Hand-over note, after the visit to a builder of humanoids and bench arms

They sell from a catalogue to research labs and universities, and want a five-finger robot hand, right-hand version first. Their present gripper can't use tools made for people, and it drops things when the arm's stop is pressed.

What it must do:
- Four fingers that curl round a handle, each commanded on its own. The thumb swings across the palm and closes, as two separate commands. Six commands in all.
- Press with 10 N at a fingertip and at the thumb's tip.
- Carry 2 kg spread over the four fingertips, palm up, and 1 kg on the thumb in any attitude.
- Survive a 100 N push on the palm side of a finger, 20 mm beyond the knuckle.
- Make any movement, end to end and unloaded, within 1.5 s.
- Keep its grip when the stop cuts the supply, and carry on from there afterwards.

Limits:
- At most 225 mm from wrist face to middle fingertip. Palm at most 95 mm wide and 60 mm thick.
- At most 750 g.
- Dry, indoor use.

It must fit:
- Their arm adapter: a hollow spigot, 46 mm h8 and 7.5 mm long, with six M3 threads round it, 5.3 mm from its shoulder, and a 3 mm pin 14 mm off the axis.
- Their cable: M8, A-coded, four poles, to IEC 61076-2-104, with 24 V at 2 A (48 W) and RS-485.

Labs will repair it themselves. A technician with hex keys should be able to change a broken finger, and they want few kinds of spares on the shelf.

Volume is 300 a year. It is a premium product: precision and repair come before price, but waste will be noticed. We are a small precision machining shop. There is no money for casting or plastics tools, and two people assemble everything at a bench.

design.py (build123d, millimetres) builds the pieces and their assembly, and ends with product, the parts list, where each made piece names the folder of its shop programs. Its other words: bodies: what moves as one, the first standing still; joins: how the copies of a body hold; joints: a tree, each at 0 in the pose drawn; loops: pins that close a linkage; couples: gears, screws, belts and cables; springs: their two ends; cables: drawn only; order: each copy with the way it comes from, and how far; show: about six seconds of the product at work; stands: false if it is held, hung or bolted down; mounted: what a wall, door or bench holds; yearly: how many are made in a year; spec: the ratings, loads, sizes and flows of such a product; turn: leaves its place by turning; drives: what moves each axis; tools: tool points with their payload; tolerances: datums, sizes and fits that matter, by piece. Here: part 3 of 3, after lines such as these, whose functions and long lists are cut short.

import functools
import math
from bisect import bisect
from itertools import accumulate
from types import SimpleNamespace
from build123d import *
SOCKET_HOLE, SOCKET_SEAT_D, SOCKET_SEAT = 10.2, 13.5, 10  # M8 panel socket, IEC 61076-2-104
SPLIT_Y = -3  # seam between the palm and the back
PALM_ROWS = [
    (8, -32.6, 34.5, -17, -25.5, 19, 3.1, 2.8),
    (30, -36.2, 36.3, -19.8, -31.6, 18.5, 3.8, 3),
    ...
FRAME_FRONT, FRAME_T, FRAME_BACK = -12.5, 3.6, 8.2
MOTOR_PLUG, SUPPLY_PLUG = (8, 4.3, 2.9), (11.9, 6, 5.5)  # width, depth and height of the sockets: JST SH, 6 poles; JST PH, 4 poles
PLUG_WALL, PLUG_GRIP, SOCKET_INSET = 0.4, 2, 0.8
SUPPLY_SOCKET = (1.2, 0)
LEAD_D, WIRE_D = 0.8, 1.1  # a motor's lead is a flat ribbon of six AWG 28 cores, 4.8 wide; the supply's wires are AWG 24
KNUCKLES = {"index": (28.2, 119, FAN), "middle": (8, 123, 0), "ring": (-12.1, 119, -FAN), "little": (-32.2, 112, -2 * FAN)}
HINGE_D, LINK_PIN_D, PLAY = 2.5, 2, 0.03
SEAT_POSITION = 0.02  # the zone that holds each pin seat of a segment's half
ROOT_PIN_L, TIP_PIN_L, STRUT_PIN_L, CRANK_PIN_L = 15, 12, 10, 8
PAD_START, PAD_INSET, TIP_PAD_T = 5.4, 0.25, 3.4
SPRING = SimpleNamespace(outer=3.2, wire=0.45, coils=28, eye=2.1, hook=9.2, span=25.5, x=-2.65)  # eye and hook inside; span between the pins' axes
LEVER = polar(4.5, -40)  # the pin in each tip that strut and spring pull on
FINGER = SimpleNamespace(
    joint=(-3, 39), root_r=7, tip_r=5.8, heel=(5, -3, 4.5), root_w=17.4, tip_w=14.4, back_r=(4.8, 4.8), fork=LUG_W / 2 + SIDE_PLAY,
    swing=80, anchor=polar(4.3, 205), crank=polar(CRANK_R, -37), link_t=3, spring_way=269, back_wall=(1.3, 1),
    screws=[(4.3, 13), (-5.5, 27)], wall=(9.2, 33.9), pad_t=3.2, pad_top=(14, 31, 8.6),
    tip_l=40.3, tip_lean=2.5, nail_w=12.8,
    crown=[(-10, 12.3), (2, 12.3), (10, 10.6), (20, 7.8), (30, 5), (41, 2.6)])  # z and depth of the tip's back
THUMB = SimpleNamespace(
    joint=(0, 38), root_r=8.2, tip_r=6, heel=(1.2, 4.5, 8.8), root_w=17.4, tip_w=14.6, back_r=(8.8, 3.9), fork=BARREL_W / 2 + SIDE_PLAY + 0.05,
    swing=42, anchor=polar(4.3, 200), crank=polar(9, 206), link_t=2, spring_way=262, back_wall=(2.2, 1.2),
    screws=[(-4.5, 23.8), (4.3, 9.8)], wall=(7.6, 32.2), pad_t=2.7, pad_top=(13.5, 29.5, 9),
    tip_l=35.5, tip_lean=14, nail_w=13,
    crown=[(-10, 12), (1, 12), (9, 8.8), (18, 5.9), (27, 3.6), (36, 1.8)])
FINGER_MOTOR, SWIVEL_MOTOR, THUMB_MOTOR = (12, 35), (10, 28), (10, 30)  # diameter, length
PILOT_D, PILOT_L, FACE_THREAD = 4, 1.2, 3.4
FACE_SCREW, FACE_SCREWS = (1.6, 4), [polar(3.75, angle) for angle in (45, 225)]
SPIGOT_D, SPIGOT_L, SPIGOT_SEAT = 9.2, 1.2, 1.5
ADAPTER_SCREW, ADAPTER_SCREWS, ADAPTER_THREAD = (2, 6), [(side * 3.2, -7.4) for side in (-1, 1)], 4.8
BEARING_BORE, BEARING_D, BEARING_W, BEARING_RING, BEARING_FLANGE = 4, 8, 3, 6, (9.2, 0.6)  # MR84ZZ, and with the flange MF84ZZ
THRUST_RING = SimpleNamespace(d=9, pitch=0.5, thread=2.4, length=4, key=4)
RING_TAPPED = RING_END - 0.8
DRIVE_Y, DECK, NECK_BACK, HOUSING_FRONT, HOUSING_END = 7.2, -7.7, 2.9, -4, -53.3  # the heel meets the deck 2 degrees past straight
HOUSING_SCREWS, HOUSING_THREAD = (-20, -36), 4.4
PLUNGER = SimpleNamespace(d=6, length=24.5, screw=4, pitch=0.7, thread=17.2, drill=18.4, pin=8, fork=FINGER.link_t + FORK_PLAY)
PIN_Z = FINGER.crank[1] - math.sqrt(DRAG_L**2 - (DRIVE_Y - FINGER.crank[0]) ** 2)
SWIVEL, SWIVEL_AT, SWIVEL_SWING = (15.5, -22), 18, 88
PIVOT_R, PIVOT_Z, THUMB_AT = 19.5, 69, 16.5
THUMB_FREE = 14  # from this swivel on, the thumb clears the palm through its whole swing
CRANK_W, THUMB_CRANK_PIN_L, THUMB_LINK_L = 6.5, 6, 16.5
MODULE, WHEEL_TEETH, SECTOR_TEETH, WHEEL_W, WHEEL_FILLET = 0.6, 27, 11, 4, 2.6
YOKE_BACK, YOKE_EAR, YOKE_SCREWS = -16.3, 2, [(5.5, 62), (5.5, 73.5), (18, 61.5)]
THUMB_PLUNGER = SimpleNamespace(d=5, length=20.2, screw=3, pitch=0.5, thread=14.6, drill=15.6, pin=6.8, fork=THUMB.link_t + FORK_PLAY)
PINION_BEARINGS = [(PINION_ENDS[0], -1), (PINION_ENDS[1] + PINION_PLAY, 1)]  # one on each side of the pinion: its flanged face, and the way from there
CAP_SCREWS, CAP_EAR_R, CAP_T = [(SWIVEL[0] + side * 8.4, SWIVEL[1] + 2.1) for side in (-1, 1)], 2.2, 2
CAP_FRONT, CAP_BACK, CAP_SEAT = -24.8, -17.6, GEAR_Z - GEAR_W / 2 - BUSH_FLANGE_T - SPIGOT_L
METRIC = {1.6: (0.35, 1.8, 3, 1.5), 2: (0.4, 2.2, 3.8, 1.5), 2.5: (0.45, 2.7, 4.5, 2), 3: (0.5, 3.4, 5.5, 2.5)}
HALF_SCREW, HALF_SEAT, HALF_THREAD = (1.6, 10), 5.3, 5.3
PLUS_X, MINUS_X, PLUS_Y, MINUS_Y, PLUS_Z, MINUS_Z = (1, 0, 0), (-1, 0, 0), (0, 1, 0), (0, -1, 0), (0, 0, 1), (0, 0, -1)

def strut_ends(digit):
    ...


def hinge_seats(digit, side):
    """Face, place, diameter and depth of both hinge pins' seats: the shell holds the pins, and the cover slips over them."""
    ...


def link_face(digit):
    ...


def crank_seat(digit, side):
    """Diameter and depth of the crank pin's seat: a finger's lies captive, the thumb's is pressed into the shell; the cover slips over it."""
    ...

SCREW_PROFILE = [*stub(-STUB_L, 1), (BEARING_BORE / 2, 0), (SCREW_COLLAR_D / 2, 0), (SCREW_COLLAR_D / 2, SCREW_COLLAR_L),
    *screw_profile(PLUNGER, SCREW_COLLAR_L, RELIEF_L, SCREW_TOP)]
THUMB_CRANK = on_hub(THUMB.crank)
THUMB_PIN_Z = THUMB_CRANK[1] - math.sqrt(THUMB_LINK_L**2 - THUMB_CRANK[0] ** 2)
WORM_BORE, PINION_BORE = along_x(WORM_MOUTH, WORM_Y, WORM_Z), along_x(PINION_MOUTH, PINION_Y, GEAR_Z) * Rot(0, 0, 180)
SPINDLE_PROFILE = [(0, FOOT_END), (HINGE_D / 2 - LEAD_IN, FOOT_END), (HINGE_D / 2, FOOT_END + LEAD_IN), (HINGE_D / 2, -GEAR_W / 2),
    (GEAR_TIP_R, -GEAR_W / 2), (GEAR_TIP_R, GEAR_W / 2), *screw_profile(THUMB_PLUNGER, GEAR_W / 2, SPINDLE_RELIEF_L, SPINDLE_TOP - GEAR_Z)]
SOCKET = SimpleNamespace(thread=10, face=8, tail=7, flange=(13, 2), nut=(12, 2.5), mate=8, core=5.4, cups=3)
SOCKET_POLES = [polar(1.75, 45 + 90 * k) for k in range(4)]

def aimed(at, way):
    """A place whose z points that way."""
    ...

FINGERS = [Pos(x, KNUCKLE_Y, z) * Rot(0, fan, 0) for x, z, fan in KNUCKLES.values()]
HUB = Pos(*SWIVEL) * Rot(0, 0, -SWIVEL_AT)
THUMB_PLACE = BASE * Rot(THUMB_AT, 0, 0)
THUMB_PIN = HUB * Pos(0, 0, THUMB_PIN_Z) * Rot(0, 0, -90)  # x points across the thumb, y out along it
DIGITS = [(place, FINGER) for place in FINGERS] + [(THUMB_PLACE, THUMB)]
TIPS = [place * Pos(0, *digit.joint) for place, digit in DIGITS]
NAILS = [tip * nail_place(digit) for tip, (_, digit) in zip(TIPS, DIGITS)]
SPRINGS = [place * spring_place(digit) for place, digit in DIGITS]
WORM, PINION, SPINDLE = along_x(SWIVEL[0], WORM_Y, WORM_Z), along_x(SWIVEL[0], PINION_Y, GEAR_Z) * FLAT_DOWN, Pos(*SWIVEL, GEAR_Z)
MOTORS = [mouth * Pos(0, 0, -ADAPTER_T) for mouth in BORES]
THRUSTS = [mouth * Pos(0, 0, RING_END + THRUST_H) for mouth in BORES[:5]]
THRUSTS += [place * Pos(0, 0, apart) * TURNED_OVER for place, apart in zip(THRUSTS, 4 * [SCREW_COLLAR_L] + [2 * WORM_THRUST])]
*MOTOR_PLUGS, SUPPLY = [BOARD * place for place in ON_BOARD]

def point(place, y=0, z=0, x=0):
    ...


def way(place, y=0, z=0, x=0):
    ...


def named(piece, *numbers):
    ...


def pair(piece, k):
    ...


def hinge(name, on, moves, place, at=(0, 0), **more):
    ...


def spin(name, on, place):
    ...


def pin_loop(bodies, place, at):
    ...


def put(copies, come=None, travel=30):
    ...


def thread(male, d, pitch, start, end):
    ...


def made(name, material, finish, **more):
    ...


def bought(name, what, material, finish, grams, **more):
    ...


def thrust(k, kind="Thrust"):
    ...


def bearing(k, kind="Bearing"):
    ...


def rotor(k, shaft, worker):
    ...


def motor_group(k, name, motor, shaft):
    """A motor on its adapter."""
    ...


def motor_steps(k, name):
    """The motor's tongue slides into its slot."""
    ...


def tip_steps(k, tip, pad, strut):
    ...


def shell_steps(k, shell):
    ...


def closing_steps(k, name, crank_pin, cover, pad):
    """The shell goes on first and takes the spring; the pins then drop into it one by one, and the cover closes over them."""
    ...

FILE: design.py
def finger_steps(k, name):
    place = FINGERS[k - 1]
    right, left, up, down = way(place, x=1), way(place, x=-1), way(place, z=1), way(place, z=-1)
    bushes = pair("Hinge bush", k)
    return [
        {"group": f"{name} push rod", "steps": [put(f"Plunger-{k}"), put(f"Drag link-{k}", up, 8), put(f"Plunger pin-{k}", right, 12)]},
        {"group": f"{name} screw", "steps": [put(f"Lead screw-{k}"), put(thrust(k), down, 6), put(thrust(k + 5), up, 22)]},
        motor_group(k, name, f"Finger motor-{k}", f"Finger motor shaft-{k}"),
        {"group": f"{name} tip", "steps": tip_steps(k, f"Fingertip-{k}", f"Fingertip pad-{k}", f"Finger strut-{k}")},
        {"group": f"{name} shell", "steps": shell_steps(k, f"Finger shell-{k}")},
        {"group": f"{name} finger", "steps": [
            put(f"Knuckle housing-{k}"), put(bushes[0], left, 6), put(bushes[1], right, 6), put(f"@{name} screw", down, 32),
            put(f"Thrust ring-{k}", down, 8), put(f"@{name} push rod", up, 48), *motor_steps(k, name),
            *closing_steps(k, name, f"Crank pin-{k}", f"Finger cover-{k}", f"Finger pad-{k}")]},
    ]


def station(body, at, heading):
    return [body, [round(v, 2) for v in at], [round(v, 3) for v in Vector(*heading).normalized()]]


def plugged(place, size, x=0):
    return station("palm", point(place, -PLUG_GRIP, size[2] / 2, x), way(place, y=1))


def lead(*stations, d=LEAD_D, finish="black rubber"):
    return {"d": d, "finish": finish, "through": list(stations)}


def encoder(motor, size, side):
    """Where a lead leaves its motor, and its heading."""
    return station("palm", point(motor, side * size[0] / 2, 1.5 - size[1]), way(motor, side))


def finger_lead(motor, plug):
    """Out of the encoder's back, and round a quarter turn into the plug."""
    start, end = encoder(motor, FINGER_MOTOR, 1), plugged(plug, MOTOR_PLUG)
    (x, y, z), (to_x, to_y, to_z) = start[1], end[1]
    rise = [station("palm", (x + (to_x - x) / 8, to_y, z + to_y - y), (0.25 * math.copysign(1, to_x - x), 0, 1))] * (to_z - z > 9)
    return lead(start, *rise, end)


def valley(z, y):
    """On the way up between the ring finger's drive and the little finger's."""
    x = sum(x + (z - top) * math.tan(math.radians(fan)) for x, top, fan in (KNUCKLES["ring"], KNUCKLES["little"])) / 2
    return station("palm", (x, y, z), (-0.12, 0, 1))


def swivel_lead():
    """Along the frame's lower edge, up the valley, and over the board's upper edge."""
    start, end = encoder(MOTORS[4], SWIVEL_MOTOR, -1), plugged(MOTOR_PLUGS[4], MOTOR_PLUG)
    (x, y, z), (to_x, to_y, to_z) = start[1], end[1]
    return lead(start, station("palm", (x + 3, y, z + 2.8), PLUS_X), station("palm", (-18.5, y, z + 2.8), PLUS_X),
        station("palm", (-15.3, y + 3.4, z + 3), (0, 1, 0.3)), valley(63, -3), valley(82, -3),
        station("palm", (-18.6, 4, to_z + 2), (0, 1, 0.5)), station("palm", (-13, to_y - 0.5, to_z + 4.5), (1, 0.2, 0)), end)


def thumb_lead():
    """Back between the two fingers' motors, up the valley, and along the board's upper edge."""
    start, end = encoder(MOTORS[5], THUMB_MOTOR, 1), plugged(MOTOR_PLUGS[5], MOTOR_PLUG)
    (x, y, z), (to_x, to_y, to_z) = start[1], end[1]
    return lead(start, station("palm", (x + 3, y + 0.5, z + 2.8), (1, 0.2, 0)), station("palm", (-13.6, -2, z + 3.6), (0, 1, 0.5)),
        valley(52, 3), valley(80, 3), station("palm", (-16.5, 7.2, to_z - 1), (0.5, 0.4, 1)),
        station("palm", (-11, to_y + 2, to_z + 6.5), PLUS_X), station("palm", (to_x - 5.5, to_y + 0.5, to_z + 5.5), PLUS_X), end)


def supply_wires():
    cups = sorted(SOCKET_POLES, key=lambda at: (round(at[0], 1), at[1]))
    return [lead(station("palm", (*cup, SOCKET_SEAT + SOCKET.tail + SOCKET.cups), PLUS_Z),
        station("palm", (SUPPLY_SOCKET[0] / 2 + 1.5 * k - 2.25, 6, 25.6), (0, 1, 0.3)), plugged(SUPPLY, SUPPLY_PLUG, 3 - 2 * k), d=WIRE_D,
        finish=f"{colour} plastic")
        for k, (cup, colour) in enumerate(zip(cups, ("green", "yellow", "black", "red")))]


ALLOY, HARD_ALLOY, STAINLESS, BRONZE, RUBBER = "aluminium 6061-T6", "aluminium 7075-T6", "stainless steel 303", "phosphor bronze", "rubber NBR"
SHAFT_STEEL = "alloy steel 42CrMo4"  # bar that is bought quenched and tempered
LINK_STEEL = "stainless steel 304"
HARD_STRIP = "spring steel"  # bought hardened and tempered to 45 HRC
WORM_STEEL = "case-hardening steel 16MnCr5"
WHEEL_BRONZE = "bronze CuAl10"  # CuAl10Ni5Fe4, for the worm sector
SILVER, BLACK = "anodised aluminium", "black rubber"
FINGER_GEAR_MOTOR = "coreless planetary gear motor 12 mm, 20:1, 12 V, 1080 rpm, 0.087 N m and 1 A at stall, with encoder and two flats on its shaft"
SWIVEL_GEAR_MOTOR = "coreless planetary gear motor 10 mm, 64:1, 12 V, 325 rpm, 0.15 N m and 0.6 A at stall, with encoder and two flats on its shaft"
THUMB_GEAR_MOTOR = "coreless planetary gear motor 10 mm, 20:1, 12 V, 1100 rpm, 0.06 N m and 0.75 A at stall, with encoder and two flats on its shaft"
PANEL_SOCKET = "rear-mounted panel socket M8, A-coded, 4 poles, 30 V, 3 A"
FACE_THREADS = [thread(False, FACE_SCREW[0], METRIC[FACE_SCREW[0]][0], (*at, 0), (*at, -FACE_THREAD)) for at in FACE_SCREWS]
RIGHT, LEFT = way(THUMB_PLACE, x=1), way(THUMB_PLACE, x=-1)
NUMBERED = list(enumerate(KNUCKLES, 1))
DIGIT_NAMES = [*KNUCKLES, "thumb"]
HINGE_HOSTS = [*named("Knuckle housing", 1, 2, 3, 4), "Thumb base-1", *named("Fingertip", 1, 2, 3, 4), "Thumb tip-1"]


def nut_thread(size):
    return [thread(False, size.screw, size.pitch, (0, 0, 0), (0, 0, size.thread))]


def screw_thread(size, profile):
    return [thread(True, size.screw, size.pitch, (0, 0, profile[-4][1]), (0, 0, profile[-1][1]))]


def tapped_threads(size, depth, places):
    return [thread(False, size, METRIC[size][0], point(place), point(place, z=depth)) for place in places]


def adapter_threads(mouth):
    return tapped_threads(ADAPTER_SCREW[0], ADAPTER_THREAD, [mouth * Pos(*at) for at in ADAPTER_SCREWS])


def drive_threads(mouth):
    return [thread(False, THRUST_RING.d, THRUST_RING.pitch, point(mouth, z=SPIGOT_SEAT), point(mouth, z=RING_TAPPED)), *adapter_threads(mouth)]


def half_tolerances(digit, side):
    """A segment's half lies on its parting face; its three pin seats are placed in one set-up, from the knuckle's."""
    seats = [*hinge_seats(digit, side), (link_face(digit), digit.crank, *crank_seat(digit, side))]
    walls = [point(Pos(), y + diameter / 2, z, side * (face + depth) / 2) for face, (y, z), diameter, depth in seats]
    parting = point(Pos(0, *digit.screws[0]), z=HALF_SCREW[0])
    return {"general": "ISO 2768-mK", "datums": [parting, *walls[:2]],
        "features": [{"at": at, "size": "H7", "position": SEAT_POSITION} for at in walls]}


HOUSING_THREADS = [*drive_threads(Pos(0, DRIVE_Y, HOUSING_END)),
    *tapped_threads(2.5, HOUSING_THREAD, [aimed((0, HOUSING_FRONT, z), PLUS_Y) for z in HOUSING_SCREWS])]
YOKE_THREADS = [*drive_threads(WORM_BORE), *adapter_threads(PINION_BORE),
    *tapped_threads(ADAPTER_SCREW[0], ADAPTER_THREAD, [Pos(*at, CAP_SEAT) for at in CAP_SCREWS]),
    *tapped_threads(2.5, FRAME_FRONT - YOKE_BACK, [aimed((x, FRAME_FRONT, z), MINUS_Y) for x, z in YOKE_SCREWS])]


product = {
    "name": "Five-finger linkage robot hand, right",
    "yearly": 300,
    "pieces": {
        **made("Wrist flange", ALLOY, SILVER), **made("Wrist plate", "aluminium 5052-H32", SILVER),
        **made("Palm frame", ALLOY, "black anodised aluminium"),
        **made("Palm shell", ALLOY, SILVER), **made("Palm skin", RUBBER, BLACK), **made("Back shell", ALLOY, SILVER),
        **made("Control board", "FR4", "green plastic"),
        **made("Knuckle housing", HARD_ALLOY, SILVER, threads=HOUSING_THREADS),
        **made("Finger shell", HARD_ALLOY, SILVER), **made("Finger cover", HARD_ALLOY, SILVER), **made("Fingertip", HARD_ALLOY, SILVER),
        **made("Finger pad", RUBBER, BLACK), **made("Fingertip pad", RUBBER, BLACK),
        **made("Finger strut", LINK_STEEL, "stainless steel"), **made("Drag link", HARD_STRIP, "nickel"),
        **made("Plunger", BRONZE, "bronze", threads=nut_thread(PLUNGER)),
        **made("Lead screw", STAINLESS, "stainless steel", threads=screw_thread(PLUNGER, SCREW_PROFILE)),
        **made("Motor adapter", HARD_ALLOY, SILVER), **made("Hinge bush", BRONZE, "bronze"), **made("Return spring", "spring steel", "steel"),
        **made("Thrust ring", STAINLESS, "stainless steel",
            threads=[thread(True, THRUST_RING.d, THRUST_RING.pitch, (0, 0, 0), (0, 0, THRUST_RING.thread))]),
        **made("Swivel yoke", HARD_ALLOY, SILVER, threads=YOKE_THREADS), **made("Spindle cap", HARD_ALLOY, SILVER),
        **made("Worm", WORM_STEEL, "polished steel"), **made("Worm sector", WHEEL_BRONZE, "bronze"),
        **made("Pinion shaft", STAINLESS, "stainless steel"),
        **made("Swivel shaft", SHAFT_STEEL, "nickel"), **made("Thumb base", HARD_ALLOY, SILVER),
        **made("Thumb shell", HARD_ALLOY, SILVER), **made("Thumb cover", HARD_ALLOY, SILVER), **made("Thumb tip", HARD_ALLOY, SILVER),
        **made("Thumb pad", RUBBER, BLACK), **made("Thumb tip pad", RUBBER, BLACK),
        **made("Thumb strut", LINK_STEEL, "stainless steel"), **made("Thumb link", HARD_STRIP, "nickel"),
        **made("Thumb plunger", BRONZE, "bronze", threads=nut_thread(THUMB_PLUNGER)), **made("Thumb pinion", BRONZE, "bronze"),
        **made("Thumb spindle", STAINLESS, "stainless steel", threads=screw_thread(THUMB_PLUNGER, SPINDLE_PROFILE)),
        **bought("Finger motor", FINGER_GEAR_MOTOR, "steel", "steel", 19, threads=FACE_THREADS),
        **bought("Finger motor shaft", FINGER_GEAR_MOTOR, "steel", "steel", 0.7),
        **bought("Swivel motor", SWIVEL_GEAR_MOTOR, "steel", "steel", 11, threads=FACE_THREADS),
        **bought("Swivel motor shaft", SWIVEL_GEAR_MOTOR, "steel", "steel", 0.7),
        **bought("Thumb motor", THUMB_GEAR_MOTOR, "steel", "steel", 11.5, threads=FACE_THREADS),
        **bought("Thumb motor shaft", THUMB_GEAR_MOTOR, "steel", "steel", 0.45),
        **bought("Spindle thrust bearing seat", "thrust ball bearing F3-8M, 3 x 8 x 3.5", "bearing steel 100Cr6", "ground steel", 0.6),
        **bought("Spindle thrust bearing washer", "thrust ball bearing F3-8M, 3 x 8 x 3.5", "bearing steel 100Cr6", "ground steel", 0.3),
        **bought("Thrust bearing seat", "thrust ball bearing F4-8M, 4 x 8 x 3.5", "bearing steel 100Cr6", "ground steel", 0.5),
        **bought("Thrust bearing washer", "thrust ball bearing F4-8M, 4 x 8 x 3.5", "bearing steel 100Cr6", "ground steel", 0.27),
        **bought("Bearing outer ring", "ball bearing MR84ZZ, 4 x 8 x 3", "bearing steel 100Cr6", "ground steel", 0.4),
        **bought("Bearing inner ring", "ball bearing MR84ZZ, 4 x 8 x 3", "bearing steel 100Cr6", "ground steel", 0.2),
        **bought("Pinion bearing outer ring", "flanged ball bearing MF84ZZ, 4 x 8 x 3", "bearing steel 100Cr6", "ground steel", 0.45),
        **bought("Pinion bearing inner ring", "flanged ball bearing MF84ZZ, 4 x 8 x 3", "bearing steel 100Cr6", "ground steel", 0.2),
        **bought("Worm shim", "shim ring 4 x 6 x 0.2, steel", "steel", "steel", 0.025),
        **bought("Upper swivel bush", "sintered bronze bush 4 x 8 x 4", "sintered bronze SINT-A50, oil-soaked", "bronze", 1),
        **bought("Lower swivel bush", "wrapped composite bush 8 x 10 x 6", "mild steel strip with sintered bronze and PTFE lining",
            "tin-plated steel", 1.3),
        **bought("Wrist socket", PANEL_SOCKET, "brass, nickel plated", "nickel", 5.8,
            threads=[thread(True, SOCKET.thread, 0.75, (0, 0, 0), (0, 0, SOCKET.face))]),
        **bought("Wrist socket nut", PANEL_SOCKET, "brass, nickel plated", "nickel", 1,
            threads=[thread(False, SOCKET.thread, 0.75, (0, 0, 0), (0, 0, SOCKET.nut[1]))]),
        **bought("Motor socket", "board socket JST SM06B-SRSS-TB, 6 poles, 1 A", "PA6", "white plastic", 0.2),
        **bought("Motor plug", "plug JST SHR-06V-S-B, 6 poles, 1 A", "PA6", "white plastic", 0.1),
        **bought("Supply socket", "board socket JST S4B-PH-SM4-TB, 4 poles, 2 A", "PA6", "white plastic", 0.6),
        **bought("Supply plug", "plug JST PHR-4, 4 poles, 2 A", "PA6", "white plastic", 0.3),
        **bought("Spring pin", "grooved pin with neck 2 x 6, steel, DIN 1469", "steel", "steel", 0.13),
        **bought("Thumb plunger pin", "needle roller 2 x 6.8, DIN 5402-3, hardened", "bearing steel 100Cr6", "ground steel", 0.17),
        **{name: {"bought": f"hardened dowel pin {d} m6 x {length}, steel" + ", ISO 8734" * (length in (6, 8, 10, 12)), "material": "hardened steel, 60 HRC",
            "finish": "ground steel"}
            for name, d, length in (
            ("Knuckle pin", HINGE_D, ROOT_PIN_L), ("Tip pin", HINGE_D, TIP_PIN_L), ("Link pin", LINK_PIN_D, STRUT_PIN_L),
            ("Crank pin", LINK_PIN_D, CRANK_PIN_L), ("Plunger pin", LINK_PIN_D, PLUNGER.pin),
            ("Thumb crank pin", LINK_PIN_D, THUMB_CRANK_PIN_L))},
        "Segment screw": {"bought": "ISO4762 M1.6x10", "finish": "stainless steel"}, "Housing screw": {"bought": "ISO4762 M2.5x6"},
        "Shell screw": {"bought": "ISO4762 M2x8"}, "Board screw": {"bought": "ISO4762 M2x5"},
        "Yoke screw": {"bought": "ISO10642 M2.5x6"}, "Flange screw": {"bought": "ISO10642 M3x12"},
        "Shaft set screw": {"bought": "ISO4026 M2x2"}, "Swivel set screw": {"bought": "ISO4026 M2x2"}, "Pin plug": {"bought": "ISO4026 M3x3"},
        "Pad screw": {"bought": "ISO4026 M2.5x4", "finish": "blackened steel"},
        "Motor screw": {"bought": "ISO4762 M1.6x4"}, "Adapter screw": {"bought": "ISO4762 M2x6"},
    },
    "bodies": {
        "palm": ["Palm frame-1"],
        **{body: copies for k, name in NUMBERED for body, copies in {
            f"{name} segment": [f"{piece}-{k}" for piece in ("Finger shell", "Finger cover", "Finger pad", "Knuckle pin", "Tip pin",
                "Crank pin", "Spring pin", "Return spring")] + pair("Segment screw", k),
            f"{name} tip": [f"Fingertip-{k}", f"Fingertip pad-{k}", f"Pad screw-{k}", f"Link pin-{k + 5}", *pair("Hinge bush", k + 5)],
            f"{name} strut": [f"Finger strut-{k}"],
            f"{name} drag link": [f"Drag link-{k}"],
            f"{name} plunger": [f"Plunger-{k}", f"Plunger pin-{k}"],
            f"{name} screw": rotor(k, f"Finger motor shaft-{k}", f"Lead screw-{k}"),
        }.items()},
        "worm": rotor(5, "Swivel motor shaft-1", "Worm-1") + named("Bearing inner ring", 1, 2) + named("Worm shim", 1, 2),
        "thumb base": ["Swivel shaft-1", "Worm sector-1", "Thumb base-1", "Swivel set screw-1", *pair("Hinge bush", 5), "Link pin-5",
            "Spindle thrust bearing seat-1", "Pin plug-1"],
        "thumb segment": ["Thumb shell-1", "Thumb cover-1", "Thumb pad-1", "Knuckle pin-5", "Tip pin-5", "Thumb crank pin-1", "Spring pin-5",
            "Return spring-5", *pair("Segment screw", 5)],
        "thumb tip": ["Thumb tip-1", "Thumb tip pad-1", "Pad screw-5", "Link pin-10", *pair("Hinge bush", 10)],
        "thumb strut": ["Thumb strut-1"], "thumb link": ["Thumb link-1"], "thumb plunger": ["Thumb plunger-1", "Thumb plunger pin-1"],
        "thumb spindle": ["Thumb spindle-1", "Spindle thrust bearing washer-1"],
        "thumb pinion": ["Thumb motor shaft-1", "Thumb pinion-1", "Pinion shaft-1", "Shaft set screw-1", *named("Pinion bearing inner ring", 1, 2)],
    },
    # Bushes and link pins are pressed in; hinge pins and the fingers' crank pins lie captive in blind seats, and the thumb plunger's pin
    #   in the bore of the thumb's base. All screws get threadlocker.
    # Lead screws, plungers, gears, bearings and pins are greased for life with a PTFE grease, for a friction of 0.1 or less.
    "joins": [
        ["Palm skin-1", "Palm shell-1", "glue"],
        *([bush, host, "press"] for k, host in enumerate(HINGE_HOSTS, 1) for bush in pair("Hinge bush", k)),
        ["Hinge bush-21", "Spindle cap-1", "press"], ["Upper swivel bush-1", "Swivel yoke-1", "press"], ["Lower swivel bush-1", "Swivel yoke-1", "press"],
        *([f"Link pin-{k}", host, "press"] for k, host in enumerate(HINGE_HOSTS + 2 * ["Palm frame-1"], 1)),
        *([f"{pin}-{k}", f"{host}-{k}", "press"] for k, _ in NUMBERED for pin, host in (("Plunger pin", "Plunger"), ("Spring pin", "Finger shell"))),
        ["Thumb crank pin-1", "Thumb shell-1", "press"], ["Spring pin-5", "Thumb shell-1", "press"],
        ["Worm sector-1", "Thumb base-1", "press"],
        # The thrust rings are set, not tightened: their threadlocker holds them
        *([f"Thrust ring-{k}", host, "glue"] for k, host in enumerate([*HINGE_HOSTS[:4], "Swivel yoke-1"], 1)),
        *([f"{pad}-{k}", f"{host}-{k}", "glue"] for k, _ in NUMBERED
            for pad, host in (("Finger pad", "Finger shell"), ("Fingertip pad", "Fingertip"))),
        ["Thumb pad-1", "Thumb shell-1", "glue"], ["Thumb tip pad-1", "Thumb tip-1", "glue"],
        # The plugs hold by their friction catches, and pull out by hand
        ["Supply socket-1", "Control board-1", "solder"], ["Supply plug-1", "Supply socket-1", "press"],
        *(join for k in range(1, 7) for join in ([f"Motor socket-{k}", "Control board-1", "solder"],
            [f"Motor plug-{k}", f"Motor socket-{k}", "press"])),
    ],
    "tolerances": {f"{name} {half}": half_tolerances(digit, side)
        for name, digit in (("Finger", FINGER), ("Thumb", THUMB)) for half, side in (("shell", -1), ("cover", 1))},
    "joints": [
        *(joint for (k, name), f in zip(NUMBERED, FINGERS) for joint in (
            hinge(f"{name} knuckle", "palm", f"{name} segment", f, range=[0, FINGER.swing]),
            hinge(f"{name} middle joint", f"{name} segment", f"{name} tip", f, FINGER.joint),
            hinge(f"{name} strut", "palm", f"{name} strut", f, FINGER.anchor),
            {"name": f"{name} plunger", "type": "slide", "on": "palm", "moves": f"{name} plunger", "at": point(f, DRIVE_Y, PIN_Z),
                "axis": way(f, z=1)},
            hinge(f"{name} drag link", f"{name} plunger", f"{name} drag link", f, (DRIVE_Y, PIN_Z)),
            spin(f"{name} screw", "palm", THRUSTS[k - 1]))),
        {"name": "thumb swivel", "type": "hinge", "on": "palm", "moves": "thumb base", "at": [*SWIVEL, PIVOT_Z], "axis": MINUS_Z,
            "range": [-SWIVEL_AT, SWIVEL_SWING - SWIVEL_AT]},
        spin("worm", "palm", WORM),
        hinge("thumb knuckle", "thumb base", "thumb segment", THUMB_PLACE, range=[0, THUMB.swing], after={"thumb swivel": THUMB_FREE}),
        hinge("thumb tip joint", "thumb segment", "thumb tip", THUMB_PLACE, THUMB.joint),
        hinge("thumb strut", "thumb base", "thumb strut", THUMB_PLACE, THUMB.anchor),
        {"name": "thumb plunger", "type": "slide", "on": "thumb base", "moves": "thumb plunger", "at": point(THUMB_PIN), "axis": PLUS_Z},
        hinge("thumb link", "thumb plunger", "thumb link", THUMB_PIN),
        # The full swivel turns the plunger on its spindle by 0.12 mm, which the controller takes off
        spin("thumb spindle", "palm", SPINDLE), spin("thumb pinion", "palm", PINION),
    ],
    "loops": [
        *(pin_loop([f"{name} strut", f"{name} tip"], place, strut_ends(digit)[1]) for name, (place, digit) in zip(DIGIT_NAMES, DIGITS)),
        *(pin_loop([f"{name} drag link", f"{name} segment"], f, FINGER.crank) for name, f in zip(KNUCKLES, FINGERS)),
        pin_loop(["thumb link", "thumb segment"], THUMB_PLACE, THUMB.crank),
    ],
    "couples": [
        *({"follows": f"{name} screw", "drive": f"{name} plunger", "ratio": -360 / PLUNGER.pitch, "between": [f"Lead screw-{k}", f"Plunger-{k}"]}
            for k, name in NUMBERED),
        {"follows": "thumb spindle", "drive": "thumb plunger", "ratio": -360 / THUMB_PLUNGER.pitch, "between": ["Thumb spindle-1", "Thumb plunger-1"]},
        {"follows": "thumb pinion", "drive": "thumb spindle", "ratio": 1, "between": ["Thumb pinion-1", "Thumb spindle-1"]},
        {"follows": "worm", "drive": "thumb swivel", "ratio": -WHEEL_TEETH, "between": ["Worm-1", "Worm sector-1"]},
    ],
    # From the short eye, in the neck of its pin, to the axis that the long hook turns on
    "springs": [{"copy": f"Return spring-{k}", "from": [f"{name} segment", point(SPRINGS[k - 1])],
        "to": [f"{name} tip", point(TIPS[k - 1], *LEVER, SPRING.x)]} for k, name in enumerate(DIGIT_NAMES, 1)],
    # Peak is at stall, where the linkage is weakest; rated is at 30% duty, since the screws hold without current, and the worm nearly so. Speeds are without load.
    # Finger: 0.087 N m on the M4 screw is 270 N, on an arm of 5.5 at least. Swivel: 0.15 N m x 27 x 0.45.
    # Thumb knuckle: 0.06 N m x 0.8 on the M3 spindle is 200 N, on an arm of 9.6 at least. Guides, pins and springs take up to a fifth.
    # Each drive homes once, at low current, on its open stop: a segment's back on its housing or base, the swivel on the frame.
    # The thumb's knuckle homes first. The controller limits it to 28 degrees plus the swivel's angle: 10 at the swivel's stop, 28 at 0,
    #   all 42 from 14 on. Its pad then stays clear of the window's upper edge.
    "drives": [
        *({"joint": f"{name} knuckle", "by": [f"Finger motor-{k}", f"Finger motor shaft-{k}"], "rated": 0.65, "peak": 1.2, "speed": 105}
            for k, name in NUMBERED),
        {"joint": "thumb swivel", "by": ["Swivel motor-1", "Swivel motor shaft-1"], "rated": 0.85, "peak": 1.5, "speed": 72},
        {"joint": "thumb knuckle", "by": ["Thumb motor-1", "Thumb motor shaft-1"], "rated": 0.9, "peak": 1.55, "speed": 43},
    ],
    "tools": [  # the hand's 2 kg lie on its four fingertips; the thumb bears 1 kg
        *({"on": f"Fingertip pad-{k}", "at": point(NAILS[k - 1], -TIP_PAD_T, FINGER.tip_l - 10), "payload_kg": 0.5} for k, _ in NUMBERED),
        {"on": "Thumb tip pad-1", "at": point(NAILS[4], -TIP_PAD_T, THUMB.tip_l - 10), "payload_kg": 1},
    ],
    # Rails: 24 V, 2 A from the arm, through the wrist socket, J1, a 2 A fuse and a reverse diode; 12 V, 3 A from a TPS5430 for the motors;
    #   3.3 V, 0.1 A for controller, bus and encoders from an AP63203, which has a diode and 47 uF of its own on the 24 V.
    # Index, middle, ring and little finger: 1 A each at stall, a DRV8870 each, six-core leads to J2, J3, J4 and J5.
    # Thumb swivel and thumb knuckle: 0.6 and 0.75 A at stall, a DRV8870 each, six-core leads to J6 and J7. No lead crosses a joint.
    # Each drive's force is set by its own PWM, 100 kHz with slow decay, and read at its shunt; the drivers' 1.2 A trip only guards against shorts.
    # Braking returns up to 0.2 J to the 12 V rail; a 13 V suppressor diode takes it and holds the rail under 17 V, and the bulk capacitor is for 35 V.
    # When all six press at once the duty is held to 70%: 2.6 A on the rail, and 10 N at each bent fingertip and at the thumb.
    # Each lead holds the winding's pair, 3.3 V, ground and two encoder channels, which go to inputs of the STM32.
    # RS-485 comes on the other two wires of J1, and passes an SM712 suppressor array there. The screws lock themselves, the worm only above a friction of 0.085;
    #   the arm's stop button cuts the 24 V, and with it all six drives, and the five screws stay where they are. The controller sees the supply fail, brakes
    #   the motors, and writes the six counts to its flash in the 25 ms that the capacitor gives; it starts again without homing,
    #   but the swivel's count is wrong if its worm has slipped meanwhile.
    "cables": [*(finger_lead(motor, plug) for motor, plug in zip(MOTORS[:4], MOTOR_PLUGS)), swivel_lead(), thumb_lead(), *supply_wires()],
    "spec": {
        "grams": 675,
        "volts": 24, "watts": 48,
        "loads": [
            {"on": "Fingertip-2", "newtons": 10, "way": PLUS_Y, "at": point(NAILS[1], z=FINGER.tip_l - 10)},
            {"on": "Finger shell-2", "newtons": 100, "way": PLUS_Y, "at": point(FINGERS[1], -8, 20, -5)},
            {"on": "Thumb tip-1", "newtons": 10, "way": way(NAILS[4], y=1), "at": point(NAILS[4], z=THUMB.tip_l - 10)},
        ],
    },
    # Threaded pieces are screwed in along their move
    "order": [
        *(step for k, name in NUMBERED for step in finger_steps(k, name)),
        {"group": "worm", "steps": [put("Worm-1"), *(step for k, side in ((1, MINUS_X), (2, PLUS_X))
            for step in (put(bearing(k), side, 10), put(f"Worm shim-{k}", side, 6), put(thrust(5 * k), side, 6)))]},
        motor_group(5, "swivel", "Swivel motor-1", "Swivel motor shaft-1"), motor_group(6, "thumb", "Thumb motor-1", "Thumb motor shaft-1"),
        {"group": "thumb base", "steps": [put("Thumb base-1"), put("Hinge bush-9", LEFT, 6), put("Hinge bush-10", RIGHT, 6),
            put("Worm sector-1", MINUS_Z, 6)]},
        {"group": "spindle", "steps": [put("Thumb spindle-1"), put(thrust(1, "Spindle thrust"), PLUS_Z, 20)]},
        {"group": "cap", "steps": [put("Spindle cap-1"), put("Hinge bush-21", PLUS_Z, 6)]},
        {"group": "thumb tip", "steps": tip_steps(5, "Thumb tip-1", "Thumb tip pad-1", "Thumb strut-1")},
        {"group": "thumb shell", "steps": shell_steps(5, "Thumb shell-1")},
        {"group": "thumb", "steps": [
            put("Swivel yoke-1"), put("Upper swivel bush-1", MINUS_Z, 52), put("Lower swivel bush-1", MINUS_Z, 18),
            put("@worm", MINUS_X, 32), put("Thrust ring-5", MINUS_X, 8), *motor_steps(5, "swivel"),
            *({"put": bearing(k, "Pinion bearing"), "path": [[-side * (BEARING_W + 0.5), 0, 0], [0, 14, 0]]}
                for k, (_, side) in enumerate(PINION_BEARINGS, 1)),
            put("@thumb base", MINUS_Y, 16), put("Swivel shaft-1", MINUS_Z, 56), put("Swivel set screw-1", way(HUB, x=-1), 6),
            put("Thumb plunger-1", MINUS_Z, 46), put("@spindle", MINUS_Z, 30), put("@cap", MINUS_Z, 9), put(pair("Adapter screw", 7), MINUS_Z, 12),
            # The spindle holds the plunger at the height of the pin's way
            put("Thumb link-1", way(THUMB_PIN, THUMB_CRANK[0], THUMB_CRANK[1] - THUMB_PIN_Z), 16),
            put("Thumb plunger pin-1", LEFT, 16), put("Pin plug-1", LEFT, 10),
            put("Thumb pinion-1", PLUS_Y, 14), put("Pinion shaft-1", PLUS_X, 18), put("Shaft set screw-1", MINUS_Z, 10), *motor_steps(6, "thumb"),
            *closing_steps(5, "thumb", "Thumb crank pin-1", "Thumb cover-1", "Thumb pad-1")]},
        {"group": "wrist", "steps": [put("Wrist flange-1"), put("Wrist socket-1", PLUS_Z, 12), put("Wrist socket nut-1", MINUS_Z, 10)]},
        put("Palm frame-1"), put(named("Link pin", 11, 12), MINUS_Z, 8), put("@thumb", MINUS_Y, 20),
        put(named("Yoke screw", 1, 2, 3), PLUS_Y, 8),
        *(step for k, name in NUMBERED for step in (put(f"@{name} finger", PLUS_Y, 30), put(pair("Housing screw", k), MINUS_Y, 8))),
        put("Wrist plate-1", MINUS_Z, 8), put("@wrist", MINUS_Z, 14), put(named("Flange screw", 1, 2, 3, 4), MINUS_Z, 20),
        {"group": "palm cover", "steps": [put("Palm shell-1"), put("Palm skin-1", MINUS_Y, 35)]},
        # The palm cover is threaded over the thumb by its window, and swung shut about the seam on the thumb's side
        {"put": ["@palm cover"], "turn": {"at": [PALM_ROWS[5][2], SPLIT_Y, 0], "axis": PLUS_Z, "angle": 18},
            "path": [[4, -3, 0], way(THUMB_PLACE, z=85)]},
        put(named("Shell screw", 1, 2, 3, 4), PLUS_Y, 28),
        {"group": "board", "steps": [put("Control board-1"), put(named("Motor socket", *range(1, 7)) + ["Supply socket-1"], PLUS_Y, 6)]},
        put("@board", PLUS_Y, 10), put(named("Board screw", 1, 2, 3, 4), PLUS_Y, 8),
        put(named("Motor plug", 1, 2, 3, 4) + ["Supply plug-1"], MINUS_Z, 6), put(named("Motor plug", 5, 6), PLUS_Z, 4),
        put("Back shell-1", PLUS_Y, 25), put(named("Shell screw", 5, 6, 7, 8), PLUS_Y, 14),
    ],
    "show": [
        {"move": {f"{name} knuckle": 76 for name in KNUCKLES}, "seconds": 1},
        {"move": {f"{name} knuckle": 0 for name in KNUCKLES}, "seconds": 1},
        {"move": {"thumb swivel": 62}, "seconds": 1},
        {"move": {"thumb knuckle": 28, "index knuckle": 52}, "seconds": 1},
        {"move": {"middle knuckle": 76, "ring knuckle": 76, "little knuckle": 76}, "seconds": 1},
        {"move": {"thumb knuckle": 0, **{f"{name} knuckle": 0 for name in KNUCKLES}}, "seconds": 1},
        {"move": {"thumb swivel": 0}, "seconds": 1},
    ],
    "stands": False,
    "mounted": ["Wrist flange-1"],
}
